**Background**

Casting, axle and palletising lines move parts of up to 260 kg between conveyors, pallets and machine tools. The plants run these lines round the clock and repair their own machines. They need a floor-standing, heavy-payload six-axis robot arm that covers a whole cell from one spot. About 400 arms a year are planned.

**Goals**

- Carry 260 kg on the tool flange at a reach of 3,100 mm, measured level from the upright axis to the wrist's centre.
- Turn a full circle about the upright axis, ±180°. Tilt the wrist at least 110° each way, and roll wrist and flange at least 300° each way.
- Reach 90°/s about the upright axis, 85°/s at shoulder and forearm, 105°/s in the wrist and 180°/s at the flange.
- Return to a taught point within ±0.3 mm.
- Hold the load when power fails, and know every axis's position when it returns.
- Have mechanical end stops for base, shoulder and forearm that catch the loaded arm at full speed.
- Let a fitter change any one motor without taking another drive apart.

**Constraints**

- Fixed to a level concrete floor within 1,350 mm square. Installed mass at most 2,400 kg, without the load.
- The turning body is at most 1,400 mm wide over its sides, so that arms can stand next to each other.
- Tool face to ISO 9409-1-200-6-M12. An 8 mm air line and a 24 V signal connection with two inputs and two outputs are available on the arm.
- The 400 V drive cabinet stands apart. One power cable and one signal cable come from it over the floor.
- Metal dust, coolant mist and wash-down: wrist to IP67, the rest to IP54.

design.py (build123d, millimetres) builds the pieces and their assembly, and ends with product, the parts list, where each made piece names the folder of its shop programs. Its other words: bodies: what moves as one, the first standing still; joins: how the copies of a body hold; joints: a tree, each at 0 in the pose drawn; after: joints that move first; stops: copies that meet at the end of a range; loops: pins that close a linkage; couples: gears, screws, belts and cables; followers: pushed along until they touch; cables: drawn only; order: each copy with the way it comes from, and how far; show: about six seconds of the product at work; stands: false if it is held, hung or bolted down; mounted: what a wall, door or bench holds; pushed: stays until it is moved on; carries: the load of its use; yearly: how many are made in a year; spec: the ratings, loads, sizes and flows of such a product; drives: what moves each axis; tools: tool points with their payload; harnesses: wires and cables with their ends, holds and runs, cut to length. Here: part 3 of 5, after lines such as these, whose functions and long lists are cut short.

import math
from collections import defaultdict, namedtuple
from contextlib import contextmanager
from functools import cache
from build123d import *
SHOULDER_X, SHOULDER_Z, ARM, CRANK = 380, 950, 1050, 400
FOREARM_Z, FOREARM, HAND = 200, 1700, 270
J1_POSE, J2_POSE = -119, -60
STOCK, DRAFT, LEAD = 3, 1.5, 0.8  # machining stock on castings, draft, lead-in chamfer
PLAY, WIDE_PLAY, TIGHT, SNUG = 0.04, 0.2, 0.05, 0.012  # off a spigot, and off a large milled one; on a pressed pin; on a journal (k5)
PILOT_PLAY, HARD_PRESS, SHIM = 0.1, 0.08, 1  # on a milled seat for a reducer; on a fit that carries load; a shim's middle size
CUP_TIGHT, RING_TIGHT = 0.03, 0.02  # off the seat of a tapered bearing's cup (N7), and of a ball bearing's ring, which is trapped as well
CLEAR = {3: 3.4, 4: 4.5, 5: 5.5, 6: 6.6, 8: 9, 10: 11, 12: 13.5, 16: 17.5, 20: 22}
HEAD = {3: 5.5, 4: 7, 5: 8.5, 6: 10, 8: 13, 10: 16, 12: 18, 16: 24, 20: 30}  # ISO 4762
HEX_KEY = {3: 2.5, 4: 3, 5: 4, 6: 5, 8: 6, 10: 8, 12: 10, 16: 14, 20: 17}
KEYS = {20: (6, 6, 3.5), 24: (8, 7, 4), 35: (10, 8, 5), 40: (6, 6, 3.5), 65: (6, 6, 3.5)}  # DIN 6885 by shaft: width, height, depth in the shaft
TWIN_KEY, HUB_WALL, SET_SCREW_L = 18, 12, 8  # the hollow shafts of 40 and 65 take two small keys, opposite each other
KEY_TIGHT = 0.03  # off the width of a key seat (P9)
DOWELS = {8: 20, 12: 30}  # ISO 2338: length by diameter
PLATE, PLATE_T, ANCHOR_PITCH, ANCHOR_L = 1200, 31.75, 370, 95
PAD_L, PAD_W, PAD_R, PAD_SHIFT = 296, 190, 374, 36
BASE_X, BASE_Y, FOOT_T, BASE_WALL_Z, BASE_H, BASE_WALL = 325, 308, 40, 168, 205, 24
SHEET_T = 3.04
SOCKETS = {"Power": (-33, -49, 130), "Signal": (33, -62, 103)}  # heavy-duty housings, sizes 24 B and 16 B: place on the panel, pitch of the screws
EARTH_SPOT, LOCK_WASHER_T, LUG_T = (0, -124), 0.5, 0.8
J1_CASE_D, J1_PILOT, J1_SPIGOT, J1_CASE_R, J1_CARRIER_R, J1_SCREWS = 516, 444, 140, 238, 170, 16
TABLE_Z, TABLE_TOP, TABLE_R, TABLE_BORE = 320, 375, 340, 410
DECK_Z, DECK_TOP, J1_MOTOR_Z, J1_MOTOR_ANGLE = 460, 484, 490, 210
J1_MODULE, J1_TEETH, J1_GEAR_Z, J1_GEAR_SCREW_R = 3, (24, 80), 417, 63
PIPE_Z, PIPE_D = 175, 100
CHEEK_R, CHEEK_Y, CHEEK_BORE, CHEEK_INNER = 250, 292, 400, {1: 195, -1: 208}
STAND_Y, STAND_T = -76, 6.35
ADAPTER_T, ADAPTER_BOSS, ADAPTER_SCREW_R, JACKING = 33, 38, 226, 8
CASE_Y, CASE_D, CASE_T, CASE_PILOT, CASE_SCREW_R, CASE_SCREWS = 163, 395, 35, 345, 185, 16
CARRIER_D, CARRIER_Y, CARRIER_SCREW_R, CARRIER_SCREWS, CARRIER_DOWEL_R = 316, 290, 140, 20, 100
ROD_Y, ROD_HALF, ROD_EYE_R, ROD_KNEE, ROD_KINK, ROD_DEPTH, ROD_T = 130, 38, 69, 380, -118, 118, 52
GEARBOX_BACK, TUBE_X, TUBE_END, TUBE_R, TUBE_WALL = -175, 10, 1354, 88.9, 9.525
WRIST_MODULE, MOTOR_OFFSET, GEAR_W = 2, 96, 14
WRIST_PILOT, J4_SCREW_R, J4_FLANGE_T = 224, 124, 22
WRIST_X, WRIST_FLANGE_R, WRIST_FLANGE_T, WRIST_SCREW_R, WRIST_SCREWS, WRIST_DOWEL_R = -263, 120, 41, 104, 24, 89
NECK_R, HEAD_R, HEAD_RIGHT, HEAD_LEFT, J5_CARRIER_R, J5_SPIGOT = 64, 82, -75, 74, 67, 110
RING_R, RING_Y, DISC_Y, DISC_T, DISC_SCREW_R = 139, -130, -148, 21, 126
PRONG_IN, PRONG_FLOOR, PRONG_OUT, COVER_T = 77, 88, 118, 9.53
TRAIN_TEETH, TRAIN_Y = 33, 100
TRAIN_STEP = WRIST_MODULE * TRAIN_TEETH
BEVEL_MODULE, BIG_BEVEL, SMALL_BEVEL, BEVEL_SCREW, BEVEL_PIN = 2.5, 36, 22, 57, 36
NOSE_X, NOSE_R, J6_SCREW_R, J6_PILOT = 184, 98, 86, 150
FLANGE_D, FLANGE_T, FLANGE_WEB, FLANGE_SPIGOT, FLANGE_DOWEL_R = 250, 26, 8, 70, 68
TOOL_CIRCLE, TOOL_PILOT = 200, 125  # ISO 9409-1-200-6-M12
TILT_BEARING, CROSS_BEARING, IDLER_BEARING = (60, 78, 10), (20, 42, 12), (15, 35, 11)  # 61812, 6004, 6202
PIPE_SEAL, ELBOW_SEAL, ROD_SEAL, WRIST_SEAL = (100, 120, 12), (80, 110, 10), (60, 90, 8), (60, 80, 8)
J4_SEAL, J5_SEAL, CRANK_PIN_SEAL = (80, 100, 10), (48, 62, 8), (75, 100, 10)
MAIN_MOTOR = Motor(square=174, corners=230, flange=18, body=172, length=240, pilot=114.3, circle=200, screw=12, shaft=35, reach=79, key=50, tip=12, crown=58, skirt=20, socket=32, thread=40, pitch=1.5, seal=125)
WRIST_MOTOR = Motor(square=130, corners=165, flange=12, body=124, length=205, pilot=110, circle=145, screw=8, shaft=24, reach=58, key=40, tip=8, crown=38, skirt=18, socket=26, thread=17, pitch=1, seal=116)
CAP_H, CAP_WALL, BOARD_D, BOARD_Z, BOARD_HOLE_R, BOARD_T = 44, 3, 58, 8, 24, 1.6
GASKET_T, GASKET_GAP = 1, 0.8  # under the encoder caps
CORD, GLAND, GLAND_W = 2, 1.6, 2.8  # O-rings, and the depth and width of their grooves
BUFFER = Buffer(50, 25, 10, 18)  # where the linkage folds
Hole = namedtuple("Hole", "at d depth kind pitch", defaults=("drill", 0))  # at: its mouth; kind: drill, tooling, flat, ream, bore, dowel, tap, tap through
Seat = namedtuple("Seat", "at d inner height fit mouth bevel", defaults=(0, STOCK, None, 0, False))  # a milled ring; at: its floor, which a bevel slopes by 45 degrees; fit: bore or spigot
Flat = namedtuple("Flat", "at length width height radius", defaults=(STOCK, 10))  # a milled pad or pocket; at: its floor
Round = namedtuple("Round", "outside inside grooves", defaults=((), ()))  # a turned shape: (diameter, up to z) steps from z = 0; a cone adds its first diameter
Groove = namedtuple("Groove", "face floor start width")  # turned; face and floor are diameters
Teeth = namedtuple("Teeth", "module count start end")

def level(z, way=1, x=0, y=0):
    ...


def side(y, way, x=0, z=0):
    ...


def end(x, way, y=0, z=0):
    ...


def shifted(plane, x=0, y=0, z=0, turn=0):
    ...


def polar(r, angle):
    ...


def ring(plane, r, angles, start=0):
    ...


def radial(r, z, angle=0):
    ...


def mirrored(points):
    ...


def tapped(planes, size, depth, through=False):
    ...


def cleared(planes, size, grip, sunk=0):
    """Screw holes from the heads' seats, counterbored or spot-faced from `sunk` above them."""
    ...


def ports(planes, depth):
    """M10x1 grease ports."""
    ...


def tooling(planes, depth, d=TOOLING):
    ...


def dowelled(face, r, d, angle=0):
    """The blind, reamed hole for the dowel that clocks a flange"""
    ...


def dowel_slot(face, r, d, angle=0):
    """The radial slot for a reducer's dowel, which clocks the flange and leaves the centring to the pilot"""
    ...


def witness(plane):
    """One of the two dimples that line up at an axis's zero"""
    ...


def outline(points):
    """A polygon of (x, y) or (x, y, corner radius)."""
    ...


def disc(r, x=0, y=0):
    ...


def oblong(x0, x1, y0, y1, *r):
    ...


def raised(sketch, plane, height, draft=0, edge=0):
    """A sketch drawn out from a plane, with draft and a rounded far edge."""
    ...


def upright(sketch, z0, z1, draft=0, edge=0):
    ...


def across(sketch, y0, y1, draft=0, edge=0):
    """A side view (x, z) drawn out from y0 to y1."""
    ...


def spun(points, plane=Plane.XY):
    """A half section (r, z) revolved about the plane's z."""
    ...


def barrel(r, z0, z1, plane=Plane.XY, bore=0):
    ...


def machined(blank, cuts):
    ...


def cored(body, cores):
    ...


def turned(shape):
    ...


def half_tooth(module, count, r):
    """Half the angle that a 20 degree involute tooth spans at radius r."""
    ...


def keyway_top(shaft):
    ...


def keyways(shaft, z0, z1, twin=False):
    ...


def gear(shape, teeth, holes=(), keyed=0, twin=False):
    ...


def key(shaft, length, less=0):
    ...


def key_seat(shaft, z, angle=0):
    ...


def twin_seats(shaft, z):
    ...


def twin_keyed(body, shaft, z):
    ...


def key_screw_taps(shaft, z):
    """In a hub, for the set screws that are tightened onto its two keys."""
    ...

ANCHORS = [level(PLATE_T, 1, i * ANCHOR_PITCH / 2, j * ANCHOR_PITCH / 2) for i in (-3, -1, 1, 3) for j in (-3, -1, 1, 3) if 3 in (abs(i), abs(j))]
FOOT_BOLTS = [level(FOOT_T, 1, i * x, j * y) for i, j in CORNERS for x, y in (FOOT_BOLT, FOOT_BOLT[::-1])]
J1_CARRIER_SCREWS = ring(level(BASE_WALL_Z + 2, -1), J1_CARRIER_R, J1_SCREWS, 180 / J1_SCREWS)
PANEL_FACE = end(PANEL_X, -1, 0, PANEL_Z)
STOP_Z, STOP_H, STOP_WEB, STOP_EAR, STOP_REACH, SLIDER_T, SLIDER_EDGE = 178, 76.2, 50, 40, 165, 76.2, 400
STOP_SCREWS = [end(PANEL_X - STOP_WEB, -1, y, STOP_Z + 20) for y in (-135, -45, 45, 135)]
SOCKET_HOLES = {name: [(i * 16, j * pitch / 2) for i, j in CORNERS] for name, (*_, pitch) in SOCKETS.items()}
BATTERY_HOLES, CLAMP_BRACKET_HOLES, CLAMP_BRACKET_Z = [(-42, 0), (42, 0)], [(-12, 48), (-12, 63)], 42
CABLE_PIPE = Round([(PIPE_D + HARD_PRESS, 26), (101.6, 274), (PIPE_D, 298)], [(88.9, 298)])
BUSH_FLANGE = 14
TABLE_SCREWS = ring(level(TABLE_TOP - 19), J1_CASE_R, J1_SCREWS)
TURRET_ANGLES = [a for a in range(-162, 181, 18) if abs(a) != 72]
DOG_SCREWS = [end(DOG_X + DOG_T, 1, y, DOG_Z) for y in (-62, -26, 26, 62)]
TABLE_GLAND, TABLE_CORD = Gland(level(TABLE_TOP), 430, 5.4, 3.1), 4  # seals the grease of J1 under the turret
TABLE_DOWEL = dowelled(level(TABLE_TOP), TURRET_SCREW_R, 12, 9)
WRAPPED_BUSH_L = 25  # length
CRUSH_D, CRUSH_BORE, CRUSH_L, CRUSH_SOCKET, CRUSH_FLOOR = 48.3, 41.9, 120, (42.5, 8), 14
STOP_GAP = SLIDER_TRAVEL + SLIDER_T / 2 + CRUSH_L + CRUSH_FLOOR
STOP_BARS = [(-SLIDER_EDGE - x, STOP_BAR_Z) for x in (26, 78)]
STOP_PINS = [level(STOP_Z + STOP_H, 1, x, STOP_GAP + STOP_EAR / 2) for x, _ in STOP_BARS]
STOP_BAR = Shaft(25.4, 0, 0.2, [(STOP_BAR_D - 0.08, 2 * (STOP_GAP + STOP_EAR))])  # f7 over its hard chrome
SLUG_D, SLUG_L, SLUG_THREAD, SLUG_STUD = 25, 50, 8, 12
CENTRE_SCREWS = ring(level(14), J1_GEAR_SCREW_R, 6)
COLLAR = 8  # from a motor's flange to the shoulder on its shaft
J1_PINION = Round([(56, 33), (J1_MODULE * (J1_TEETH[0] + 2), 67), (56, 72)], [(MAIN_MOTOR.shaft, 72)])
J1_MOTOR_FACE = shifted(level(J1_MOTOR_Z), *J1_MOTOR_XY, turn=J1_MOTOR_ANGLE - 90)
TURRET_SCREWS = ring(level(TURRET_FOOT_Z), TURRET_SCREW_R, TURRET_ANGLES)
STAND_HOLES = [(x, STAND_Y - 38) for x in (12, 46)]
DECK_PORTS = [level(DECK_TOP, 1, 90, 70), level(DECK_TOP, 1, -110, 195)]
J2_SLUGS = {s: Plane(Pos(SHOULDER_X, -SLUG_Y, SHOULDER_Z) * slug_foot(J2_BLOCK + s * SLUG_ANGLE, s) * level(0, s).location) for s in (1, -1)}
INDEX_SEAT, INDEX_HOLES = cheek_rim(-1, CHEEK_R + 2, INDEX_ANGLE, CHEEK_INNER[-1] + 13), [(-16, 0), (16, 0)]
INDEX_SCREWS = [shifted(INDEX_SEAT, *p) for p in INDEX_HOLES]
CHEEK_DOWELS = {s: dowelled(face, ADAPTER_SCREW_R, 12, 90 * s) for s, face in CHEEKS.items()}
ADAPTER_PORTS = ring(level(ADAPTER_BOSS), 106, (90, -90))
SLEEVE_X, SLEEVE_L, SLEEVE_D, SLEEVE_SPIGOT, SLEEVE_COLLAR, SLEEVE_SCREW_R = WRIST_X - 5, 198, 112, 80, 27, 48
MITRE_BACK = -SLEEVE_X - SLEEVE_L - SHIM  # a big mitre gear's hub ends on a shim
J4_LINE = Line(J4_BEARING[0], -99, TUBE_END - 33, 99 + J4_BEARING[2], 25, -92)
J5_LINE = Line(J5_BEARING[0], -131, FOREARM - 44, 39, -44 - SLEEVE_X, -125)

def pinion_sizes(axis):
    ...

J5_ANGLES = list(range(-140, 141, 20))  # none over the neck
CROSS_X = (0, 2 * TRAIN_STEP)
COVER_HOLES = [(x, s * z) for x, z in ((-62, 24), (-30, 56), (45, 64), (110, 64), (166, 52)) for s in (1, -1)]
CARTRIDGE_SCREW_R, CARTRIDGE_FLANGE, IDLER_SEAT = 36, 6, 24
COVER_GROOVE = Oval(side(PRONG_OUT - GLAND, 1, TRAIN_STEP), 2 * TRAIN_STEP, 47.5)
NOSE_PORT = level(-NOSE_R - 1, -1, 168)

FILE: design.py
TILT_HOUSING_CUTS = [
    dowel_slot(side(RING_Y, -1), DISC_SCREW_R, 8), dowel_slot(end(NOSE_X, 1), J6_SCREW_R, 8), witness(level(HEAD_R, 1, 0, PRONG_IN + 10)),
    Seat(side(RING_Y, -1), 2 * RING_R + 8, 206), Seat(side(-80, -1), WRIST_PILOT + PILOT_PLAY, 184, -80 - RING_Y, "bore", -80 - RING_Y),
    Flat(side(PRONG_OUT, 1, 50), 290, 172), Flat(side(PRONG_FLOOR, 1, TRAIN_STEP), 2 * TRAIN_STEP + 88, 88, PRONG_OUT - PRONG_FLOOR, 43),
    Seat(side(PRONG_IN - 1, 1), TILT_BEARING[0], 20, 12, "bore", 12), Seat(side(48, 1, CROSS_X[1]), TILT_BEARING[0], 20, 40, "bore", 40),
    Seat(end(NOSE_X, 1), 300, 56), Seat(end(NOSE_X - 8, 1), J6_PILOT + PILOT_PLAY, 56, 8, "bore", 8),
    Hole(side(PRONG_FLOOR, 1, TRAIN_STEP), IDLER_SEAT, PRONG_FLOOR - PRONG_IN, "ream"), COVER_GROOVE, *ports([NOSE_PORT], 32), *tapped(ring(side(RING_Y, -1), DISC_SCREW_R, 12, 15), 10, 24),
    *tapped([side(PRONG_OUT, 1, *p) for p in COVER_HOLES], 6, 15), *tapped(ring(side(PRONG_FLOOR, 1), CARTRIDGE_SCREW_R, 3), 5, 11, True),
    *tapped(ring(side(PRONG_FLOOR, 1, CROSS_X[1]), CARTRIDGE_SCREW_R, 3), 5, 12), *tapped(ring(end(NOSE_X, 1), J6_SCREW_R, 8, 22.5), 8, 22),
    *tooling(ring(side(RING_Y - STOCK, -1), DISC_SCREW_R, (75, 135, -135, -75)), 56), *tooling([side(PRONG_OUT + STOCK, 1, *p) for p in COVER_HOLES[2:6]], 45, 5)]


def tilt_housing_body():
    tip = NOSE_X + STOCK
    with BuildPart() as body:
        add(barrel(NOSE_R, 60, tip, end(0, 1)))
        add([upright(outline([(40, -116), (128, -116, 26), (172, -50, 26), (172, 116), (40, 116)]), 0, s * 80, 0, 24) for s in (1, -1)])
        add(across(outline([(82, 0, 41), (82 + 98, 140), (tip, 140), (tip, -140), (82 + 98, -140)]), -140, 140), mode=Mode.INTERSECT)  # flanks that pass the neck at full tilt
        add(spun([(0, RING_Y - STOCK), (RING_R, RING_Y - STOCK), (RING_R, -94, 10), (124, -79, 6), (0, -79)], side(0, 1)))
        add(across(outline(mirrored([(tip, 82, 24), (-84, 82, 78)])), PRONG_OUT + STOCK, PRONG_IN, 0, 5))
        add(raised(disc(11), NOSE_PORT.offset(-6), 6, 10, 0.5))
    return body.part


def tilt_housing_cores():
    with BuildPart() as room:
        add(spun([(0, 112), (26, 112, 8), (68, 156, 8), (68, 230), (0, 230)], end(0, 1)))
        add(across(disc(40, CROSS_X[1]), 50, 80), mode=Mode.SUBTRACT)
        add(spun([(0, -33), (32, -33, 8), (32, 50), (27, 55), (27, 150), (0, 150)], side(0, 1, CROSS_X[1])))
        add(across(oblong(-41, CROSS_X[1] + 41, -41, 41, 40), PRONG_FLOOR + STOCK, 150))
        add(barrel(27, 60, 150, side(0, 1)))
    return [room.part, spun([(0, -170), (WRIST_PILOT / 2 - STOCK, -170), (WRIST_PILOT / 2 - STOCK, -78.5), (0, -78.5)], side(0, 1))]


def make_tilt_housing():
    return machined(cored(tilt_housing_body(), tilt_housing_cores()), TILT_HOUSING_CUTS)


J5_DISC = Round([(2 * RING_R, DISC_T)], [(WRIST_PILOT, 9), (0, DISC_T)])
DISC_SCREWS = ring(level(DISC_T - 10), DISC_SCREW_R, 12, 15)
DISC_PORT = level(DISC_T - 3)
J5_DISC_CUTS = [*cleared(DISC_SCREWS, 10, DISC_T - 10, 10), Hole(level(DISC_T), 22, 3, "flat"), *ports([DISC_PORT], DISC_T - 12)]
SIDE_COVER = mirrored([(NOSE_X, 76, 28), (-79, 76, 72)])
COVER_SCREWS = [level(COVER_T - 6, 1, *p) for p in COVER_HOLES]
COVER_PORT = level(COVER_T, 1, 160)
SIDE_COVER_CUTS = [*cleared(COVER_SCREWS, 6, COVER_T - 6, 6), *ports([COVER_PORT], COVER_T)]
CARTRIDGE_Y = 42
CARTRIDGE_L = PRONG_FLOOR + CARTRIDGE_FLANGE - CARTRIDGE_Y
CARTRIDGE_GROOVE = Groove(TILT_BEARING[0], 57, PRONG_IN + 4 - CARTRIDGE_Y, 2.65)
CARTRIDGE = Round([(TILT_BEARING[0] - PLAY, CARTRIDGE_L - CARTRIDGE_FLANGE), (84, CARTRIDGE_L)], [(CROSS_BEARING[1], CROSS_BEARING[2]), (36, CARTRIDGE_L - CROSS_BEARING[2]), (CROSS_BEARING[1], CARTRIDGE_L)], [CARTRIDGE_GROOVE])
CARTRIDGE_SCREWS = ring(level(CARTRIDGE_L), CARTRIDGE_SCREW_R, 3)
CARTRIDGE_CUTS = cleared(CARTRIDGE_SCREWS, 5, CARTRIDGE_FLANGE)
CROSS_Y, CROSS_KEY = 22, 14
CROSS_SHAFT = Round([(CROSS_BEARING[0] + SNUG, CARTRIDGE_Y + CROSS_BEARING[2] - CROSS_Y), (24, CARTRIDGE_Y + CARTRIDGE_L - CROSS_BEARING[2] - CROSS_Y), (CROSS_BEARING[0] + SNUG, TRAIN_Y + GEAR_W + 3.4 - CROSS_Y)],
                    grooves=[Groove(CROSS_BEARING[0], 19, TRAIN_Y + GEAR_W - CROSS_Y, 1.3)])  # DIN 471
CROSS_SHAFT_CUTS = [Hole(radial(CROSS_BEARING[0] / 2 + 1, BEVEL_PIN - CROSS_Y), 6, CROSS_BEARING[0] + 2)]
CROSS_KEY_SEAT = key_seat(CROSS_BEARING[0], TRAIN_Y + 4 - CROSS_Y)
TRAIN_HUB = TRAIN_Y - CARTRIDGE_Y - CARTRIDGE_L
TRAIN_GEAR = Round([(24, TRAIN_HUB), (WRIST_MODULE * (TRAIN_TEETH + 2), TRAIN_HUB + GEAR_W)], [(CROSS_BEARING[0], TRAIN_HUB + GEAR_W)])
TRAIN_GEAR_TEETH = Teeth(WRIST_MODULE, TRAIN_TEETH, TRAIN_HUB, TRAIN_HUB + GEAR_W)
IDLER_HUB = 4.6
IDLER = Round([(46, IDLER_HUB), (WRIST_MODULE * (TRAIN_TEETH + 2), IDLER_HUB + GEAR_W)], [(IDLER_BEARING[1] - RING_TIGHT, IDLER_HUB + IDLER_BEARING[2]), (30, IDLER_HUB + GEAR_W)],
              [Groove(IDLER_BEARING[1], 37, IDLER_HUB - 1.6, 1.6)])  # DIN 472
IDLER_TEETH = Teeth(WRIST_MODULE, TRAIN_TEETH, IDLER_HUB, IDLER_HUB + GEAR_W)
IDLER_PIN = Round([(IDLER_SEAT + TIGHT, PRONG_FLOOR - PRONG_IN), (33, PRONG_FLOOR + 5 - PRONG_IN), (20, TRAIN_Y - PRONG_IN), (IDLER_BEARING[0], PRONG_OUT - 0.5 - PRONG_IN)],  # the cover keeps it in
                  grooves=[Groove(IDLER_BEARING[0], 14.3, TRAIN_Y + IDLER_BEARING[2] - PRONG_IN, 1.1)])  # DIN 471
TOOL_FLANGE = Round([(FLANGE_D, FLANGE_T)], [(FLANGE_SPIGOT, 4), (0, FLANGE_T - 8), (TOOL_PILOT, FLANGE_T)])
FLANGE_HOLES = [polar(r, a + turn) for a in (-90, 30, 150) for r, turn in ((64, 13), (64, -13), (46, 0))]
FLANGE_SCREWS = [level(FLANGE_WEB, 1, *p) for p in FLANGE_HOLES]
TOOL_FLANGE_CUTS = [*cleared(FLANGE_SCREWS, 10, FLANGE_WEB, FLANGE_T - FLANGE_WEB), *tapped(ring(level(FLANGE_T), TOOL_CIRCLE / 2, 6, 30), 12, FLANGE_T, True),
                    *[Hole(p, 12, FLANGE_T, "ream") for p in ring(level(FLANGE_T), TOOL_CIRCLE / 2, 2)], dowel_slot(level(0, -1), FLANGE_DOWEL_R, 8, -90), witness(radial(FLANGE_D / 2, 6))]


def make_j5_disc():
    return machined(turned(J5_DISC), J5_DISC_CUTS)


def make_side_cover():
    return machined(upright(outline(SIDE_COVER), 0, COVER_T), SIDE_COVER_CUTS)


def make_cartridge():
    return machined(turned(CARTRIDGE), CARTRIDGE_CUTS)


def make_cross_shaft():
    return cored(machined(turned(CROSS_SHAFT), CROSS_SHAFT_CUTS), [key(CROSS_BEARING[0], CROSS_KEY, KEY_TIGHT).moved(CROSS_KEY_SEAT.location)])


def make_train_gear():
    return gear(TRAIN_GEAR, TRAIN_GEAR_TEETH, keyed=CROSS_BEARING[0])


def make_idler():
    return gear(IDLER, IDLER_TEETH)


def make_idler_pin():
    return turned(IDLER_PIN)


def make_tool_flange():
    return machined(turned(TOOL_FLANGE), TOOL_FLANGE_CUTS)


# ---- Encoder caps and boards, from the rear face of a motor
def eight_corners(flats, r):
    return [(*polar(flats / 2 / math.cos(math.pi / 8), 22.5 + 45 * k), r) for k in range(8)]


def octagon(flats, r):
    return outline(eight_corners(flats, r))


def cap_posts(m, z):
    return ring(level(z), m.body / 2 - 11, 4, 45)


def cap_socket(m):
    return level(m.skirt, 1, (m.crown + m.body / 2) / 2 - 1)


def cap_outside(m):
    with BuildPart() as cap:
        add(upright(octagon(m.body, 10), 0, m.skirt, 2, 4.5))
        add(upright(disc(m.crown), m.skirt - 1, CAP_H, 4, 7))
    return cap.part


def cap_room(m):
    with BuildPart() as room:
        add(upright(octagon(m.body - 2 * CAP_WALL, 7), 0, m.skirt - CAP_WALL, 2, 1.5))
        add(upright(disc(m.crown - CAP_WALL), m.skirt - CAP_WALL - 1, CAP_H - CAP_WALL, 4, 4))
        add([spun([(0, 0), (4.2, 0), (4.6, m.skirt), (0, m.skirt)], p) for p in cap_posts(m, 0)], mode=Mode.SUBTRACT)
        add([spun([(0, 0), (2.5, 0), (2.2, m.skirt), (0, m.skirt)], p) for p in cap_posts(m, 0)])
        add(barrel(5.2, -CAP_WALL, 0, cap_socket(m)))
    return room.part


def make_main_encoder_cap():
    return cored(cap_outside(MAIN_MOTOR), [cap_room(MAIN_MOTOR)])


def make_wrist_encoder_cap():
    return cored(cap_outside(WRIST_MOTOR), [cap_room(WRIST_MOTOR)])


def gasket_holes(m):
    return [(0, 0, m.body - 34), *[(p.origin.X, p.origin.Y, CLEAR[4]) for p in cap_posts(m, 0)]]


def cap_gasket(m):
    return cored(upright(octagon(m.body, 10), 0, GASKET_T), [upright(disc(d / 2, x, y), 0, GASKET_T) for x, y, d in gasket_holes(m)])


def make_main_cap_gasket():
    return cap_gasket(MAIN_MOTOR)


def make_wrist_cap_gasket():
    return cap_gasket(WRIST_MOTOR)


BOARD_SCREWS = ring(level(BOARD_T), BOARD_HOLE_R, 3, 60)


def make_encoder_board():
    return machined(barrel(BOARD_D / 2, 0, BOARD_T), [Hole(p, 3.2, BOARD_T) for p in BOARD_SCREWS])


# ---- Bought: servo motors. z runs from the flange to the rear, the power socket is on +x
def groove(bore, face):  # for an O-ring
    return barrel(bore / 2 + 1.25 * CORD, -GLAND, 0, face, bore / 2 - 0.15 * CORD)


def power_socket(m):
    return end(m.body / 2 + 16, 1, 0, m.length - m.socket)


def motor_housing(m):
    room, pad = m.body / 2 - 7, m.socket - 8
    with BuildPart() as housing:
        with BuildSketch():
            Rectangle(m.square, m.square)
            Circle(m.corners / 2, mode=Mode.INTERSECT)
        extrude(amount=m.flange)
        add(upright(octagon(m.body - 2, 6), 0, m.length))
        add([upright(octagon(m.body, 6), *z) for z in ((m.flange, m.flange + 22), (m.length - 62, m.length))])  # end shields
        add(spun([(0, 0), (m.pilot / 2 - PLAY / 2, 0), (m.pilot / 2 - PLAY / 2, -4), (m.pilot / 2 - 1, -5), (0, -5)]))
        add(raised(oblong(-pad, pad, -pad, pad, 3), power_socket(m).offset(-17), 6))
        add(barrel(m.thread / 2, -12, 0, power_socket(m)))
        add(groove(m.seal, level(0, -1)), mode=Mode.SUBTRACT)
        add([barrel(3.5, 0, BOARD_Z, p) for p in ring(level(m.length), BOARD_HOLE_R, 3, 60)])
        add(spun([(0, -5), (m.shaft / 2 + 3.05, -5), (m.shaft / 2 + 3.05, 22), (room, 22), (room, m.length - 20), (8.05, m.length - 20), (8.05, m.length), (0, m.length)]), mode=Mode.SUBTRACT)
    return machined(housing.part, [*cleared(ring(level(m.flange), m.circle / 2, 4, 45), m.screw, m.flange), *motor_taps(m)])


def motor_taps(m):
    return tapped(cap_posts(m, m.length), 4, 15) + tapped(ring(level(m.length + BOARD_Z), BOARD_HOLE_R, 3, 60), 3, 8)


WARNING_PLATE, WARNING_FLATS = (60, 36, 0.8), {MAIN_MOTOR: 180, WRIST_MOTOR: -45}  # length, width, thickness; the flat of the body that it lies on


def warning_seat(m):
    """Midway between the end shields, which stand 1 proud of the body."""
    return radial(m.body / 2 - 1, (m.flange + m.length - 40) / 2, WARNING_FLATS[m])


def motor_stator(m):
    r, bore, z0, z1 = m.body / 2 - 7, 0.28 * m.body, 40, m.length - 72
    return spun([(bore, z0), (bore + 3, z0), (bore + 3, z0 - 15, 5), (r - 6, z0 - 15, 5), (r - 6, z0), (r, z0), (r, z1), (r - 6, z1), (r - 6, z1 + 15, 5), (bore + 3, z1 + 15, 5), (bore + 3, z1), (bore, z1)])


def motor_brake(m):  # coil body, armature and end plate round the rotor's friction disc
    r, z = m.body / 2 - 7, m.length - 20
    return spun([(16, z), (r, z), (r, z - 33), (26, z - 33), (26, z - 29.2), (r - 8, z - 29.2), (r - 8, z - 23.8), (16, z - 23.8)])


def motor_key_seat(m):
    return key_seat(m.shaft, -COLLAR - 4 - m.key / 2)


def rotor_taps(m):
    return tapped([level(-m.reach, -1)], m.tip, 2.5 * m.tip + 1)


def motor_rotor(m):
    r, pack, z = m.shaft / 2, 0.28 * m.body - 1, m.length
    rotor = spun([(0, -m.reach), (r - 1, -m.reach), (r, 1 - m.reach), (r, -COLLAR), (r + 3, -COLLAR), (r + 3, 22.05), (r + 8, 22.05), (r + 8, 40), (pack, 40), (pack, z - 72), (14, z - 72), (14, z - 49), (m.body / 2 - 17, z - 49),
                  (m.body / 2 - 17, z - 44), (14, z - 44), (14, z - 20.05), (8, z - 20.05), (8, z + 2.8), (4, z + 2.8), (4, z + BOARD_Z - 2.2), (0, z + BOARD_Z - 2.2)])  # it ends in the encoder's magnet, 1 below the sensor
    return cored(machined(rotor, rotor_taps(m)), [key(m.shaft, m.key, KEY_TIGHT).moved(motor_key_seat(m).location)])


def angled_plug(d, rise, tail, thread):
    """On a socket's mouth, with its coupling nut over the socket's thread; the cable leaves along -x."""
    nut_r = max(d / 2 + 1.5, thread / 2 + 3)
    with BuildPart() as plug:
        add(spun([(0, 0), (thread / 2, 0), (thread / 2, -PLUG_NUT), (nut_r, -PLUG_NUT), (nut_r, 0.5 * d), (d / 2, 0.5 * d), (d / 2, rise + d / 2, d / 4), (0, rise + d / 2)]))
        add(spun([(0, 0), (0.4 * d, 0), (0.4 * d, tail - 0.4 * d), (0.47 * d, tail - 0.4 * d), (0.47 * d, tail, 1), (0, tail)], end(0, -1, 0, rise)))
    return plug.part


PLUGS, PLUG_NUT = {MAIN_MOTOR: (38, 58, 52, MAIN_MOTOR.thread), WRIST_MOTOR: (24, 26, 34, WRIST_MOTOR.thread), "encoder": (13, 14, 22, 12)}, 6


PIN_RING = 8  # the case's ring of pins, between the two main bearings


def carrier(name, flanges, r, bore, z0, z1, planet_z, sun, crank_r, cuts):
    """Two flanges tied by three crankshafts, each with its planet gear, and two opposed discs between z0 and z1."""
    mid = (z0 + z1) / 2
    with BuildPart() as part:
        add([spun(f) for f in flanges])
        for seal in CARRIER_SEALS[name]:
            add(groove(*seal), mode=Mode.SUBTRACT)
        add([barrel(r - PIN_RING - 1.6, a, b, level(0, 1, e), bore + 3) for a, b, e in ((z0 + 1, mid - 0.5, 1.5), (mid + 0.5, z1 - 1, -1.5))])
        for p in ring(level(0), crank_r, 3, 60):
            add(barrel(r / 11, min(z0 - 1, planet_z[0]), max(z1 + 1, planet_z[1]), p))
            add(barrel(crank_r - sun - 0.1, *planet_z, p))
    return machined(part.part, [*cuts, CARRIER_DOWELS[name]])


def band(r0, r1, z0, z1):
    return [(r0, z0), (r1, z0), (r1, z1), (r0, z1)]


def spigot(d):
    return (d - PLAY) / 2


J1_CASE_TAPS = tapped(ring(level(TABLE_Z - BASE_H), J1_CASE_R, J1_SCREWS), 16, 28)
J1_CARRIER_TAPS = tapped(ring(level(0, -1), J1_CARRIER_R, J1_SCREWS, 180 / J1_SCREWS), 16, 29)
J1_INPUT_TAPS = tapped(ring(level(J1_GEAR_Z - BASE_H), J1_GEAR_SCREW_R, 6), 8, 20)
SHOULDER_TAPS = tapped(ring(level(CARRIER_Y - CASE_Y), CARRIER_SCREW_R, CARRIER_SCREWS), 20, 30)
CASE_BOLTS = ring(level(CASE_T), CASE_SCREW_R, CASE_SCREWS)
J4_L, J5_SEAL_Z = FOREARM + WRIST_X - TUBE_END, 40
J4_BOLTS = ring(level(J4_FLANGE_T), J4_SCREW_R, 12, 15)
J4_CARRIER_TAPS = tapped(ring(level(J4_L), WRIST_SCREW_R, WRIST_SCREWS), 8, 20, True) + tapped(ring(level(J4_L), SLEEVE_SCREW_R, 6), 6, 16)
J4_INPUT_TAPS = key_screw_taps(J4_LINE.journal, J4_LINE.end - J4_LINE.front / 2 - TUBE_END)
J5_BOLTS = ring(level(64), J5_CARRIER_R, J5_ANGLES)
J5_INPUT_KEYS = (J5_LINE.journal, BEVEL_SCREW + HEAD_RIGHT)
J6_L = HAND - FLANGE_T - NOSE_X
J6_BOLTS = ring(level(25), J6_SCREW_R, 8, 22.5)
J6_CARRIER_TAPS = tapped([level(J6_L, 1, *p) for p in FLANGE_HOLES], 10, 15)
CASE_SEALS = {"J1": [(450, level(TABLE_Z - BASE_H))], "Shoulder": [(349, level(0, -1))], "J4": [(228, level(0, -1))], "J6": [(154, level(0, -1))],
              "J5": [(228, level(HEAD_RIGHT - RING_Y, -1)), (228, level(HEAD_RIGHT - DISC_Y))]}
CARRIER_SEALS = {"J1": [(154, level(0, -1))], "Shoulder": [(228, level(CARRIER_Y - CASE_Y))], "J4": [(154, level(J4_L))], "J5": [(154, level(0, -1))], "J6": []}
INPUT_SCREW = level(-12, -1)  # draws a shoulder reducer's input gear onto the motor's shaft
CASE_DOWELS = {"J1": dowelled(level(TABLE_Z - BASE_H), J1_CASE_R, 12, 180 / J1_SCREWS), "Shoulder": dowelled(level(0, -1), CASE_SCREW_R, 12, -180 / CASE_SCREWS),
               "J4": dowelled(level(0, -1), J4_SCREW_R, 8), "J5": dowelled(level(HEAD_RIGHT - RING_Y, -1), DISC_SCREW_R, 8), "J6": dowelled(level(0, -1), J6_SCREW_R, 8)}
CARRIER_DOWELS = {"J1": dowelled(level(0, -1), J1_CARRIER_R, 12), "Shoulder": dowelled(level(CARRIER_Y - CASE_Y), CARRIER_DOWEL_R, 12), "J4": dowelled(level(J4_L), WRIST_DOWEL_R, 8),
                  "J5": dowelled(level(0, -1), J5_CARRIER_R, 8, 180), "J6": dowelled(level(J6_L), FLANGE_DOWEL_R, 8, 90)}
CASE_MARKS = {"J1": [witness(radial(J1_CASE_D / 2, 8))], "J4": [witness(radial(114, J4_L - 26))], "J6": [witness(radial(96, J6_L - 8))]}


def reducer_case(name, shell, r, z0, z1, cuts):
    with BuildPart() as case:
        add(shell)
        add(barrel(r + 1, z0 + 0.05, z1 - 0.05, bore=r - PIN_RING))
        add([groove(*seal) for seal in CASE_SEALS[name]], mode=Mode.SUBTRACT)
    return machined(case.part, [*cuts, CASE_DOWELS[name], *CASE_MARKS.get(name, ())])


def j1_reducer():
    top, gear_z, p = TABLE_Z - BASE_H, J1_GEAR_Z - BASE_H, spigot(J1_PILOT)
    case = spun([(215.05, 1), (J1_CASE_D / 2, 1, 2), (J1_CASE_D / 2, top), (p, top), (p, top + 7, 1), (205, top + 7), (205, 102.05), (215.05, 102.05)])
    lower = [(52, -6), (spigot(J1_SPIGOT), -6), (spigot(J1_SPIGOT), 0), (215, 0), (215, 42), (72.05, 42), (72.05, 18.05), (80.05, 18.05), (80.05, 8), (52, 8)]
    sleeve = spun([(52, 8.05), (80, 8.05), (80, 18), (72, 18), (72, gear_z), (spigot(110), gear_z), (spigot(110), gear_z + 6), (52, gear_z + 6)])
    return reducer_case("J1", case, 215, 42, 82, J1_CASE_TAPS), carrier("J1", [lower, band(72.05, 215, 82, 102)], 215, 72, 42, 82, (104, 118), 72, 128, J1_CARRIER_TAPS), machined(sleeve, J1_INPUT_TAPS)


def shoulder_reducer():
    p, r, top, mouth, shaft = spigot(CASE_PILOT), spigot(CARRIER_D), CARRIER_Y - CASE_Y, CHEEK_Y + ADAPTER_BOSS - CASE_Y - COLLAR, MAIN_MOTOR.shaft
    case = spun([(r + 0.05, -27), (0, -27), (0, -30), (p, -30, 1), (p, 0), (CASE_D / 2, 0), (CASE_D / 2, CASE_T, 1), (p, CASE_T), (p, 105, 2), (r + 0.05, 105)])
    ways = [Hole(shifted(port, z=top - ADAPTER_BOSS), 8, 66) for port in ADAPTER_PORTS]
    pinion = machined(spun([(0, -26), (15, -26), (15, 66), (28, 72), (28, mouth), (shaft / 2, mouth), (shaft / 2, 84), (0, 84)]), cleared([INPUT_SCREW], 12, 96, 14))
    return (reducer_case("Shoulder", case, r, 12, 62, cleared(CASE_BOLTS, 12, CASE_T)), carrier("Shoulder", [band(28.05, r, 62, top), band(15.05, r, -12, 12)], r, 15, 12, 62, (-26, -14), 15, 72, SHOULDER_TAPS + ways),
            cored(pinion, [upright(oblong(0, keyway_top(shaft), -KEYS[shaft][0] / 2, KEYS[shaft][0] / 2), 90, mouth)]))


def j4_reducer():
    p = spigot(WRIST_PILOT)
    case = spun([(100.05, -20), (p, -20, 1), (p, 0), (135, 0), (135, J4_FLANGE_T, 1), (114, J4_FLANGE_T), (114, J4_L - 21), (100.05, J4_L - 21)])
    output = [(32, 50), (100, 50), (100, J4_L - 20), (114, J4_L - 20), (114, J4_L), (SLEEVE_SPIGOT / 2, J4_L), (SLEEVE_SPIGOT / 2, J4_L - 7), (32, J4_L - 7)]
    r, mouth, seal, top = J4_LINE.journal / 2, J4_LINE.end - J4_LINE.front - TUBE_END, J5_SEAL[1] / 2, J5_SEAL_Z + J5_SEAL[2]
    sleeve = spun([(r, mouth), (r + HUB_WALL, mouth), (r + HUB_WALL, -21), (35, -21), (35, top), (seal, top), (seal, J5_SEAL_Z), (26, J5_SEAL_Z), (26, -30), (r, -30)])
    return (reducer_case("J4", case, 100, 12, 50, cleared(J4_BOLTS, 10, J4_FLANGE_T)), carrier("J4", [output, band(35.05, 100, -5, 12)], 100, 35, 12, 50, (-18, -7), 35, 66, J4_CARRIER_TAPS),
            machined(cored(sleeve, [keyways(J4_LINE.journal, mouth, -30, True)]), J4_INPUT_TAPS))


def j5_reducer():
    p, a, b = spigot(WRIST_PILOT), HEAD_RIGHT - RING_Y, HEAD_RIGHT - DISC_Y
    case = spun([(96.05, 8), (p, 8, 1), (p, a), (RING_R - 1, a), (RING_R - 1, b), (p, b), (p, 80, 1), (5, 80), (5, 77), (96.05, 77)])
    foot = [(22.05, -4), (spigot(J5_SPIGOT), -4), (spigot(J5_SPIGOT), 0), (HEAD_R, 0), (HEAD_R, 8), (96, 8), (96, 20), (22.05, 20)]
    shaft = spun([(0, -31), (20, -31), (20, -5), (22, -5), (22, 18), (11, 18), (11, 76), (0, 76)])
    return (reducer_case("J5", case, 96, 20, 50, [*cleared(ring(level(b), DISC_SCREW_R, 12, 15), 10, b - a), *[Hole(p.offset(16), 18, 4, "flat") for p in J5_BOLTS]]),
            carrier("J5", [foot, band(11.05, 96, 50, 64)], 96, 11, 20, 50, (66, 76), 11, 34, cleared(J5_BOLTS, 10, 64)),
            twin_keyed(shaft, *J5_INPUT_KEYS))


def j6_reducer():
    p, nose = spigot(J6_PILOT), CROSS_X[1] - NOSE_X
    case = spun([(68.05, -7), (p, -7, 1), (p, 0), (100, 0), (100, 30, 2), (96, 30), (96, J6_L - 2, 1), (77.05, J6_L - 2), (77.05, 37.95), (68.05, 37.95)])
    output = [(0, 38), (77, 38), (77, J6_L), (spigot(FLANGE_SPIGOT), J6_L), (spigot(FLANGE_SPIGOT), J6_L + 3), (0, J6_L + 3)]
    shaft = spun([(0, nose + CROSS_Y), (10, nose + CROSS_Y), (10, -10), (12, -10), (12, 16), (0, 16)])
    return (reducer_case("J6", case, 68, 16, 38, [*cleared(J6_BOLTS, 8, 25), *[Hole(b.offset(40), 14, 40, "flat") for b in J6_BOLTS]]), carrier("J6", [output, band(12.05, 68, 4, 16)], 68, 10, 16, 38, (-5, 3), 12, 38, J6_CARRIER_TAPS),
            machined(shaft, [Hole(radial(10, nose + BEVEL_PIN), 6, 20)]))


# ---- Bought: mitre gears with the apex at the origin, bearings, seals and fittings
BIG_BEVEL_TAPS = key_screw_taps(J5_LINE.journal, BEVEL_SCREW)


def mitre_gear(count, face, bore, front, hub, back, cuts):
    m, s = BEVEL_MODULE, 0.5**0.5
    cone, virtual = m * count / 2 / s, count / s
    toe = 1 - face / cone
    on_cone = lambda h, k=1: (k * s * (cone + h), k * s * (cone - h))  # (r, z) at height h over the pitch cone

    def section(k):
        flank = lambda way: [Vector(on_cone(h, k)[0], way * k * (cone + h) * math.radians(half_tooth(m, virtual, cone + h) - 2 / virtual), on_cone(h, k)[1]) for h in (-1.5 * m, -0.2 * m, m)]
        a, b = flank(1), flank(-1)
        return Wire([Edge.make_three_point_arc(*a), Edge.make_line(a[2], b[2]), Edge.make_three_point_arc(*b[::-1]), Edge.make_line(b[0], a[0])])

    heel, nose = on_cone(-1.25 * m), on_cone(-1.25 * m, toe)
    recess = [(nose[0] - 1, front)] if front > nose[1] else [(nose[0] - (nose[1] - front), front)]
    with BuildPart() as part:
        add(spun([(bore / 2, front), *recess, nose, heel, on_cone(-2.6 * m), (hub, on_cone(-2.6 * m)[1]), (hub, back), (bore / 2, back)]))
        with PolarLocations(0, count):
            add(Solid.make_loft([section(toe + 0.01), section(0.99)], ruled=True))
    return machined(part.part, cuts)


def big_mitre_gear():
    bore, front, back = J5_LINE.journal, FOREARM - J5_LINE.end, MITRE_BACK
    return cored(mitre_gear(BIG_BEVEL, 14, bore, front, bore / 2 + HUB_WALL, back, BIG_BEVEL_TAPS), [keyways(bore, front, back, True)])


def ball_bearing(bore, outside, width):
    """Outer ring with its seals or cage, and inner ring with the row of balls."""
    mid, ball = (bore + outside) / 4, min(0.15 * (outside - bore), 0.33 * width)
    with BuildPart() as outer:
        add(barrel(outside / 2, 0, width, bore=mid + 0.65 * ball))
        add(barrel(outside / 2, 0.3, width - 0.3, bore=mid - 0.6 * ball + 0.05))
        with Locations((0, 0, width / 2)):
            Torus(mid, ball + 0.03, mode=Mode.SUBTRACT)
    with BuildPart() as inner:
        add(barrel(mid - 0.6 * ball, 0, width, bore=bore / 2))
        with Locations((0, 0, width / 2)):
            Torus(mid, ball)
    return outer.part, inner.part


@cache
def taper_bearing(b):
    """Cup, and cone with its rollers and their cage, which stands 2 proud of the cone's small end. The cup's back is at z = 0, the cone's at z = width."""
    r, h, slope, nose = b.outside / 2, (b.outside - b.bore) / 2, 15, b.width - b.cone
    race = lambda z: r - 0.34 * h + math.tan(math.radians(slope)) * z
    roller, middle, rib = 0.2 * h, nose + 0.42 * b.cone, nose + 0.8 * b.cone
    track = lambda z: race(z) - 2 * roller / math.cos(math.radians(slope)) + 0.3
    cage = lambda z, out: (race(z) - 0.8 * roller + out, z)
    with BuildPart() as cone:
        add(spun([(b.bore / 2, nose), (track(nose), nose), (track(rib), rib), (track(rib) + 0.7 * roller, rib), (track(rib) + 0.7 * roller, b.width), (b.bore / 2, b.width, 1.5)]))
        with PolarLocations(0, 19):
            add(barrel(roller, -0.3 * b.cone, 0.3 * b.cone).moved(Pos(race(middle), 0, middle) * Rot(0, slope, 0) * Pos(-roller - 0.04, 0, 0)))
        add(spun([cage(nose - 2, 0), cage(nose - 2, 1.2), cage(rib + 1, 1.2), cage(rib + 1, 0)]))
    return spun([(race(0), 0), (r, 0, 1.5), (r, b.cup), (race(b.cup), b.cup)]), cone.part

def shaft_seal(bore, outside, width):
    r, h = bore / 2, (outside - bore) / 2
    shell = [(0.93, 0), (1, 0.1), (1, 0.9), (0.93, 1), (0.76, 1), (0.72, 0.28)]
    lip = [(0.3, 0.28), (0.4, 0.66), (0.3, 0.95), (0.23, 0.95), (0, 0.72), (0.2, 0.28), (0.22, 0)]
    return spun([(r + a * h, b * width) for a, b in shell] + [(r + a * width, b * width) for a, b in lip])


def cord(bore, thick=CORD):
    with BuildPart() as part:
        Torus((bore + thick) / 2, thick / 2)
    return part.part


def oval_cord(oval):
    with BuildPart() as part:
        with BuildSketch(end(0, 1, oval.radius)):
            Circle(CORD / 2)
        with BuildLine():
            a, r = oval.straight / 2, oval.radius
            for s in (1, -1):
                Polyline((-a, s * r), (0, s * r), (a, s * r))
                ThreePointArc((s * a, r), (s * (a + r), 0), (s * a, -r))
        sweep()
    return part.part


def shaft_circlip(floor, thickness, back, lug, wide, gap, eye):
    """DIN 471, as it sits on its groove's floor."""
    r, x = floor / 2, gap / 2 + wide / 2
    with BuildPart() as part:
        with BuildSketch() as flat:
            with Locations((0, 0.2 * back)):
                Circle(r + 0.8 * back)
            with Locations((-x, -0.6 * r), (x, -0.6 * r)):
                Rectangle(wide, r + lug, align=(Align.CENTER, Align.MAX))
            Circle(r + lug, mode=Mode.INTERSECT)
            Circle(r, mode=Mode.SUBTRACT)
            Rectangle(gap, r + 2 * lug, align=(Align.CENTER, Align.MAX), mode=Mode.SUBTRACT)
            fillet(flat.vertices(), 0.15 * back)
            with Locations(*[(s * x, -math.sqrt((r + lug - eye) ** 2 - x**2)) for s in (-1, 1)]):
                Circle(eye / 2, mode=Mode.SUBTRACT)
        extrude(amount=thickness)
    return part.part


def bore_circlip(floor, thickness, back, lug, gap, eye):
    """DIN 472, as it sits on its groove's floor."""
    r, x = floor / 2, gap / 2 + eye
    turn = math.asin(x / (r - lug + eye))
    with BuildPart() as part:
        with BuildSketch() as flat:
            Circle(r + back)
            with Locations((0, -0.2 * back)):
                Circle(r - 0.8 * back, mode=Mode.SUBTRACT)
            with Locations(Rot(0, 0, math.degrees(turn)) * Pos(-gap / 4, -r)):
                Rectangle(2 * eye + gap / 2, 2 * lug)
            mirror(about=Plane.YZ)
            Circle(r, mode=Mode.INTERSECT)
            Rectangle(gap, floor, align=(Align.CENTER, Align.MAX), mode=Mode.SUBTRACT)
            fillet(flat.vertices(), 0.2 * back)
            with Locations(*[(s * x, -(r - lug + eye) * math.cos(turn)) for s in (-1, 1)]):
                Circle(eye / 2, mode=Mode.SUBTRACT)
        extrude(amount=thickness)
    return part.part


def hexagon(flats, z0, z1):
    return upright(outline([polar(flats / 3**0.5, 60 * k) for k in range(6)]), z0, z1)


@cache
def cap_screw(d, length):
    r, h = d / 2, HEAD[d] / 2
    return cored(spun([(0, -length), (r - 0.4, -length), (r, 0.4 - length), (r, 0), (h, 0), (h, 0.9 * d), (h - 0.1 * d, d), (0, d)]), [hexagon(HEX_KEY[d], 0.45 * d, d)])


def nut(d, flats, height):
    return cored(hexagon(flats, 0, height), [barrel(d / 2, 0, height)])


def end_washer(bore, outside, thickness):
    return barrel(outside / 2, 0, thickness, bore=bore / 2)


def toothed_washer(bore, outside, thickness):
    return cored(end_washer(bore, outside, thickness), [barrel(outside / 10, 0, thickness, p) for p in ring(level(0), outside / 2, 8)])


def grease_nipple():
    with BuildPart() as nipple:
        add(spun([(0, -5.5), (5, -5.5), (5, 0), (3, 3), (2.45, 4.4), (2.45, 5.8), (3.25, 6.8), (3.25, 7.9), (1.6, 10.5), (0, 10.5)]))
        add(hexagon(11, 0, 3))
    return nipple.part


def panel_socket(thread, flange, inside, outside):
    return spun([(0, -inside), (thread / 2, -inside), (thread / 2, 0), (flange / 2, 0), (flange / 2, 3), (thread / 2 + 1, 3), (thread / 2 + 1, outside), (0, outside)])


def heavy_socket(name):
    half = SOCKETS[name][2] / 2
    with BuildPart() as socket:
        add(upright(oblong(-21.5, 21.5, -half - 5, half + 5, 4), 0, 4))
        add(upright(oblong(-21.5, 21.5, 5.5 - half, half - 5.5, 4), 4, 28))
        add(upright(oblong(-17, 17, 9.5 - half, half - 9.5, 3), -14, 0))
        for s in (1, -1):  # a locking lever at each end, 57 across
            add(upright(outline([(i * x, s * (half + y)) for i in (1, -1) for x, y in [(28.5, 18), (28.5, -30), (21, -30), (21, 10)][::i]]), 14, 24))
        add(upright(oblong(-17, 17, 9.5 - half, half - 9.5, 2), 12, 28), mode=Mode.SUBTRACT)
    return machined(socket.part, cleared([level(4, 1, *p) for p in SOCKET_HOLES[name]], 4, 4))


def battery_box():
    with BuildPart() as box:
        add(upright(oblong(-48, 48, -12, 12, 5), 0, 4))
        add(upright(oblong(-36, 36, -36, 36, 10), 0, 72, 0, 3))
    return machined(box.part, cleared([level(4, 1, *p) for p in BATTERY_HOLES], 4, 4))


def rubber_buffer(b):
    return spun([(0, -b.stud), (b.thread / 2, -b.stud), (b.thread / 2, 0), (b.d / 2, 0), (b.d / 2, b.height, 3), (0, b.height)])


def clip_centre(d):
    return Pos(-d / 2 - 11, 0, d / 2 + 2.5)


def p_clip(d):
    """Rubber-lined; its screw is at the origin and the bundle runs along y."""
    x, _, z = clip_centre(d).position
    with BuildPart() as clip:
        add(upright(oblong(x, 8, -7.5, 7.5), 0, 2))
        add(barrel(d / 2 + 2.4, -8.5, 8.5, side(0, 1, x, z), d / 2))
    return machined(clip.part, cleared([level(2)], 6, 2))


BASE = Pos(0, 0, 2 * PLATE_T) * Rot(0, 0, -90)
TURRET = BASE * Rot(0, 0, J1_POSE)
SHOULDER = TURRET * Pos(SHOULDER_X, 0, SHOULDER_Z)
LOWER_ARM = SHOULDER * Rot(0, J2_POSE, 0)
ROD = SHOULDER * Pos(-CRANK, ROD_Y, 0) * Rot(0, J2_POSE, 0)
ELBOW = LOWER_ARM * Pos(0, 0, ARM) * Rot(0, -J2_POSE, 0)
WRIST = ELBOW * Pos(FOREARM, 0, FOREARM_Z)


def on(frame, plane):
    return frame * plane.location


def point(frame, x=0, y=0, z=0):
    return [round(v, 4) for v in (frame * Pos(x, y, z)).position]


def way(frame, x=0, y=0, z=1):
    return [round(v, 7) for v in ((frame * Pos(x, y, z)).position - frame.position).normalized()]


def along_forearm(x, sense=1):
    return on(ELBOW, end(x, sense, 0, FOREARM_Z))


# ---- Putting it together: each copy's place, body, joins and step
places, bodies, joins, steps = defaultdict(list), defaultdict(list), [], [[]]
FLIP = Rot(180, 0, 0)


def copy_of(piece, body, place):
    places[piece].append(place)
    bodies[body].append(name := f"{piece}-{len(places[piece])}")
    return name


def step(names, source, travel):
    steps[-1].append({"put": names, "from": source, "travel": travel} if steps[-1] else {"put": names})


def put(piece, body, place, travel=100, source=None, **joined):
    """One copy, which comes from its own +z (or -z, with a negative travel) unless a source is given."""
    name = copy_of(piece, body, place)
    step([name], source or way(place, 0, 0, math.copysign(1, travel)), abs(travel))
    joins.extend([name, other, how] for how, other in joined.items())
    return name


def put_all(piece, body, frame, planes, travel):
    step(names := [copy_of(piece, body, on(frame, p)) for p in planes], way(on(frame, planes[0])), travel)
    return names


def screws(d, length, body, frame, planes, at_once=24, travel=5):
    for k in range(0, len(planes), at_once):
        put_all(f"Screw M{d}x{length}", body, frame, planes[k:k + at_once], length + travel)


def o_ring(bore, body, place):
    put(f"O-ring {bore}", body, place * Pos(0, 0, -GLAND / 2), 130)


@contextmanager
def group(name, source, travel):
    steps.append([])
    yield
    built = steps.pop()
    steps[-1].append({"group": name, "steps": built})
    step(["@" + name], source, travel)


def bearing(name, place, travel, housing, shaft):
    """housing, shaft: the body of each ring and the copy that it is pressed to, if any."""
    rings = [copy_of(f"{name} {ring} ring", body, place) for ring, (body, _) in (("outer", housing), ("inner", shaft))]
    step(rings, way(place, 0, 0, math.copysign(1, travel)), abs(travel))
    joins.extend([ring, seat, "press"] for ring, (_, seat) in zip(rings, (housing, shaft)) if seat)


def reducer(name, place, **parts):
    """parts: the body of case, carrier and input, each with its turn about the axis."""
    step([copy_of(f"{name} reducer {part}", body, place * Rot(0, 0, turn)) for part, (body, turn) in parts.items()], None, 0)
    for bore, face in CASE_SEALS[name]:
        o_ring(bore, parts["case"][0], on(place, face))
    for bore, face in CARRIER_SEALS[name]:
        o_ring(bore, parts["carrier"][0], on(place, face))


def grease_ports(body, frame, planes):
    for piece, port in zip(("Grease nipple", "Vent plug"), planes):
        put(piece, body, on(frame, port), 20)


def twin_keys(body, frame, keys, shaft):
    for seat in twin_seats(*keys):
        put("Shaft key", body, on(frame, seat), 8, press=shaft)


def set_screws(body, frame, holes):
    _, height, depth = KEYS[J5_LINE.journal]
    for hole in holes:
        put("Set screw", body, on(frame, hole.at.offset(SET_SCREW_L + height - depth - HUB_WALL)), 20)


def dowel(body, frame, hole, host):
    put(f"Dowel {hole.d}", body, on(frame, hole.at.offset(-DOWELS[hole.d] / 2)), DOWELS[hole.d], press=host)


def fold_buffer(seat):
    put("Buffer 50", "lower arm", on(LOWER_ARM, seat), BUFFER.stud + 2)


def slugs(body, frame, seats):
    for seat in seats:
        put("Stop slug", body, on(frame, seat.offset(-SLUG_STUD)), SLUG_STUD + 2)


def spring_pin(length, body, place, hub, shaft):
    name = put(f"Spring pin 6x{length}", body, place, length + 10, press=hub)
    joins.append([name, shaft, "press"])


def small_mitre(body, place, shaft):
    spring_pin(32, body, on(place, radial(16, BEVEL_PIN)), put("Small mitre gear", body, place, -40), shaft)


def clip(d, body, place, travel=20, screw=12, beyond=()):
    """beyond: further straight moves on the way out, where it sits deep inside."""
    name = put(f"Cable clamp {d}", body, place, travel)
    screws(6, screw, body, place, [level(2)], travel=travel)
    if beyond:
        steps[-1][-2:] = [{"put": entry["put"], "path": [[travel * v for v in way(place)], *beyond]} for entry in steps[-1][-2:]]
    return {"by": name, "at": point(place * clip_centre(d)), "along": way(place, 0, 1, 0)}


def earth_point(body, place, out):
    """A screw for a ring lug, on a washer whose teeth bite through the paint."""
    put("Earth lock washer", body, place, 15)
    screw = put("Earth screw", body, place * Pos(0, 0, LOCK_WASHER_T + LUG_T), 15)
    return {"on": screw, "by": "ring M4", "row": way(place), "at": point(place, 0, 0, LOCK_WASHER_T), "out": way(place, out, 0, 0)}


motors = {}


def motor(axis, m, body, place, spin=0, plug_turn=0, lead_turn=180):
    """A motor with its encoder and pinion, built on the bench and screwed to its seat."""
    size, turning, rotor = "Main" if m is MAIN_MOTOR else "Wrist", f"{axis} rotor", place * Rot(0, 0, spin)
    rear, nose = place * Pos(0, 0, m.length), rotor * Pos(0, 0, -COLLAR) * FLIP
    cap = rear * Pos(0, 0, GASKET_GAP)
    with group(f"{axis} motor", way(place), 220):
        unit = [copy_of(f"{size} motor {part}", body, place) for part in ("housing", "stator", "brake")] + [copy_of(f"{size} motor rotor", turning, rotor)]
        step(unit, None, 0)
        o_ring(m.seal, body, place * FLIP)
        put("Warning plate", body, on(place, warning_seat(m)), 20, glue=unit[0])
        board = put("Encoder board", body, rear * Pos(0, 0, BOARD_Z), 20)
        screws(3, 6, body, rear * Pos(0, 0, BOARD_Z), BOARD_SCREWS)
        put(f"{size} cap gasket", body, rear, 30)
        with group(f"{axis} encoder cap", way(place), 50):
            put(f"{size} encoder cap", body, cap)
            socket = put("Encoder socket", body, on(cap, cap_socket(m)), 20)
            put("Socket nut M10", body, on(cap, cap_socket(m)) * Pos(0, 0, -CAP_WALL) * FLIP * Rot(0, 0, 30), 25)
        screws(4, 30, body, cap, cap_posts(m, m.skirt))
        put(f"{size} motor key", turning, on(rotor, motor_key_seat(m)), 15, press=unit[3])
        if axis in ("J2", "J3"):
            put("Shoulder reducer input", turning, seat := rotor * Pos(0, 0, CASE_Y - CHEEK_Y - ADAPTER_BOSS), -90)
            screws(m.tip, 120, turning, seat, [INPUT_SCREW])
        else:
            length = (J1_PINION if axis == "J1" else pinion_sizes(axis)[0]).outside[-1][1]
            put(f"{axis} pinion", turning, nose, 80)
            put(f"End washer M{m.tip}", turning, nose * Pos(0, 0, length), 10)
            screws(m.tip, {"J1": 30, "J4": 45, "J5": 25, "J6": 20}[axis], turning, nose, [level(length + END_WASHERS[m.tip][2])])
    screws(m.screw, 35 if m is MAIN_MOTOR else 25, body, place, ring(level(m.flange), m.circle / 2, 4, 45))
    motors[axis] = dict(m=m, size=size, body=body, housing=unit[0], rotor=unit[3], board=board, socket=socket, rear=cap,
                        power=on(place, power_socket(m)) * Rot(0, 0, plug_turn), signal=on(cap, cap_socket(m)) * Pos(0, 0, 11) * Rot(0, 0, lead_turn))


END_WASHERS, WASHER_M8 = {8: (8.4, 32, 4), 12: (13.5, 44, 4)}, (8.4, 16, 1.6)
holds, ends = {}, {}

# Floor plate, base and J1
put("Floor plate", "base", Pos())
for turn, flipped in ((45, True), (135, False), (225, True), (315, False)):
    seat = BASE * Rot(0, 0, turn) * Pos(PAD_R, 0, 0) * (Pos(0, 0, -PLATE_T) if flipped else FLIP) * Pos(0, -PAD_SHIFT, 0)
    put("Foot pad", "base", seat, 50, [0, 0, 1], weld="Floor plate-1")
anchors = put_all("Anchor stud", "base", Pos(0, 0, ANCHOR_L - PLATE_T), ANCHORS, 50)
put_all("Washer M20", "base", Pos(), ANCHORS, 80)
put_all("Anchor nut", "base", Pos(0, 0, 3), ANCHORS, 80)
PANEL_PLACE = on(BASE, PANEL_FACE)
with group("base", [0, 0, 1], 100):
    put("Base", "base", BASE)
    put("Cable pipe", "base", BASE * Pos(0, 0, PIPE_Z), 50, press="Base-1")
    with group("J1 drive", [0, 0, 1], 300):
        reducer("J1", BASE * Pos(0, 0, BASE_H), case=("turret", J1_POSE), carrier=("base", 0), input=("J1 centre gear", J1_POSE + J1_MOTOR_ANGLE))
        dowel("base", BASE * Pos(0, 0, BASE_H), CARRIER_DOWELS["J1"], "J1 reducer carrier-1")
        dowel("turret", TURRET * Pos(0, 0, BASE_H), CASE_DOWELS["J1"], "J1 reducer case-1")
    screws(16, 60, "base", BASE, J1_CARRIER_SCREWS)
    put("Pipe bush", "base", BASE * Pos(0, 0, BASE_WALL_Z - BUSH_FLANGE), -40, press="Cable pipe-1")
put_all("Washer M20", "base", BASE, FOOT_BOLTS, 20)
screws(20, 70, "base", BASE * Pos(0, 0, 3), FOOT_BOLTS)
put("Stop bracket", "base", BASE, 40, way(PANEL_PLACE))
screws(16, 80, "base", BASE, STOP_SCREWS)
with group("stop slider", way(PANEL_PLACE), 130):
    put("Stop slider", "stop slider", seat := on(BASE, side(SLIDER_T / 2, -1)))
    for face in [level(z, s, *spot) for spot in STOP_BARS for z, s in ((0, -1), (SLIDER_T, 1))]:
        put("Slider bush", "stop slider", on(seat, shifted(face, 0, 0, -WRAPPED_BUSH_L, turn=90)), 30, press="Stop slider-1")  # its joint lies out of the load
CRUSH_PLACES = [on(BASE, shifted(side(s * STOP_GAP, -s, *STOP_BARS[0]), turn=90 * s)) for s in (1, -1)]
for k, place in enumerate(CRUSH_PLACES, 1):
    with group(f"crush tube {k}", way(PANEL_PLACE), 130):
        hub = put("Crush tube hub", "base", place)
        put("Crush tube", "base", place * Pos(0, 0, CRUSH_FLOOR), 20, press=hub)
for spot, pin in zip(STOP_BARS, STOP_PINS):
    spring_pin(40, "base", on(BASE, pin.offset(-6)), "Stop bracket-1", put("Stop bar", "base", on(BASE, side(STOP_GAP + STOP_EAR, -1, *spot)), 590))
for place in CRUSH_PLACES:
    put("Set screw", "base", on(place, radial(STOP_BAR.outside[0][0] / 2 + SET_SCREW_L, CRUSH_FLOOR / 2)), 20)
put("Centre gear", "J1 centre gear", seat := TURRET * Pos(0, 0, J1_GEAR_Z) * Rot(0, 0, J1_MOTOR_ANGLE), 80)
screws(8, 30, "J1 centre gear", seat, CENTRE_SCREWS)
put("Turntable", "turret", TURRET, 250)
screws(16, 60, "turret", TURRET, TABLE_SCREWS)
put("Stop dog", "turret", TURRET, 80, way(TURRET, 1, 0, 0))
screws(16, 45, "turret", TURRET, DOG_SCREWS)
put("Turntable O-ring", "turret", on(TURRET, TABLE_GLAND.at.offset(-TABLE_GLAND.depth / 2)), 130)
dowel("turret", TURRET, TABLE_DOWEL, "Turntable-1")
with group("turret", [0, 0, 1], 150):
    put("Turret", "turret", TURRET)
    for hole in CHEEK_DOWELS.values():
        dowel("turret", TURRET, hole, "Turret-1")
    put("Pipe seal", "turret", on(TURRET, level(DECK_Z + PIPE_SEAL[2], -1)), 120, press="Turret-1")
    put("Index plate", "turret", on(TURRET, INDEX_SEAT), 20)
    screws(4, 8, "turret", TURRET, [p.offset(SHEET_T) for p in INDEX_SCREWS])
for angle, spot in zip(TURRET_ANGLES, TURRET_SCREWS):
    screws(16, 55, "turret", TURRET, [spot])
    if abs(angle) == 54:  # under the cheeks
        steps[-1][-1] = {"put": steps[-1][-1]["put"], "path": [[0, 0, 110], [120 * v for v in way(TURRET, 0, -angle, 0)], [0, 0, 800]]}
slugs("turret", TURRET, J2_SLUGS.values())
put("Pipe bush", "base", BASE * Pos(0, 0, PIPE_Z + CABLE_PIPE.inside[0][1] + BUSH_FLANGE) * FLIP, -40, press="Cable pipe-1")
grease_ports("turret", TURRET, DECK_PORTS)
motor("J1", MAIN_MOTOR, "turret", on(TURRET, J1_MOTOR_FACE), -90 + 180 / J1_TEETH[0])
STAND = on(TURRET, Plane((0, STAND_Y, DECK_TOP), (0, 0, 1), (0, -1, 0)))
put("Cable stand", "turret", STAND, 600, [0, 0, 1])
screws(8, 20, "turret", TURRET, [level(DECK_TOP + STAND_T, 1, *p) for p in STAND_HOLES])
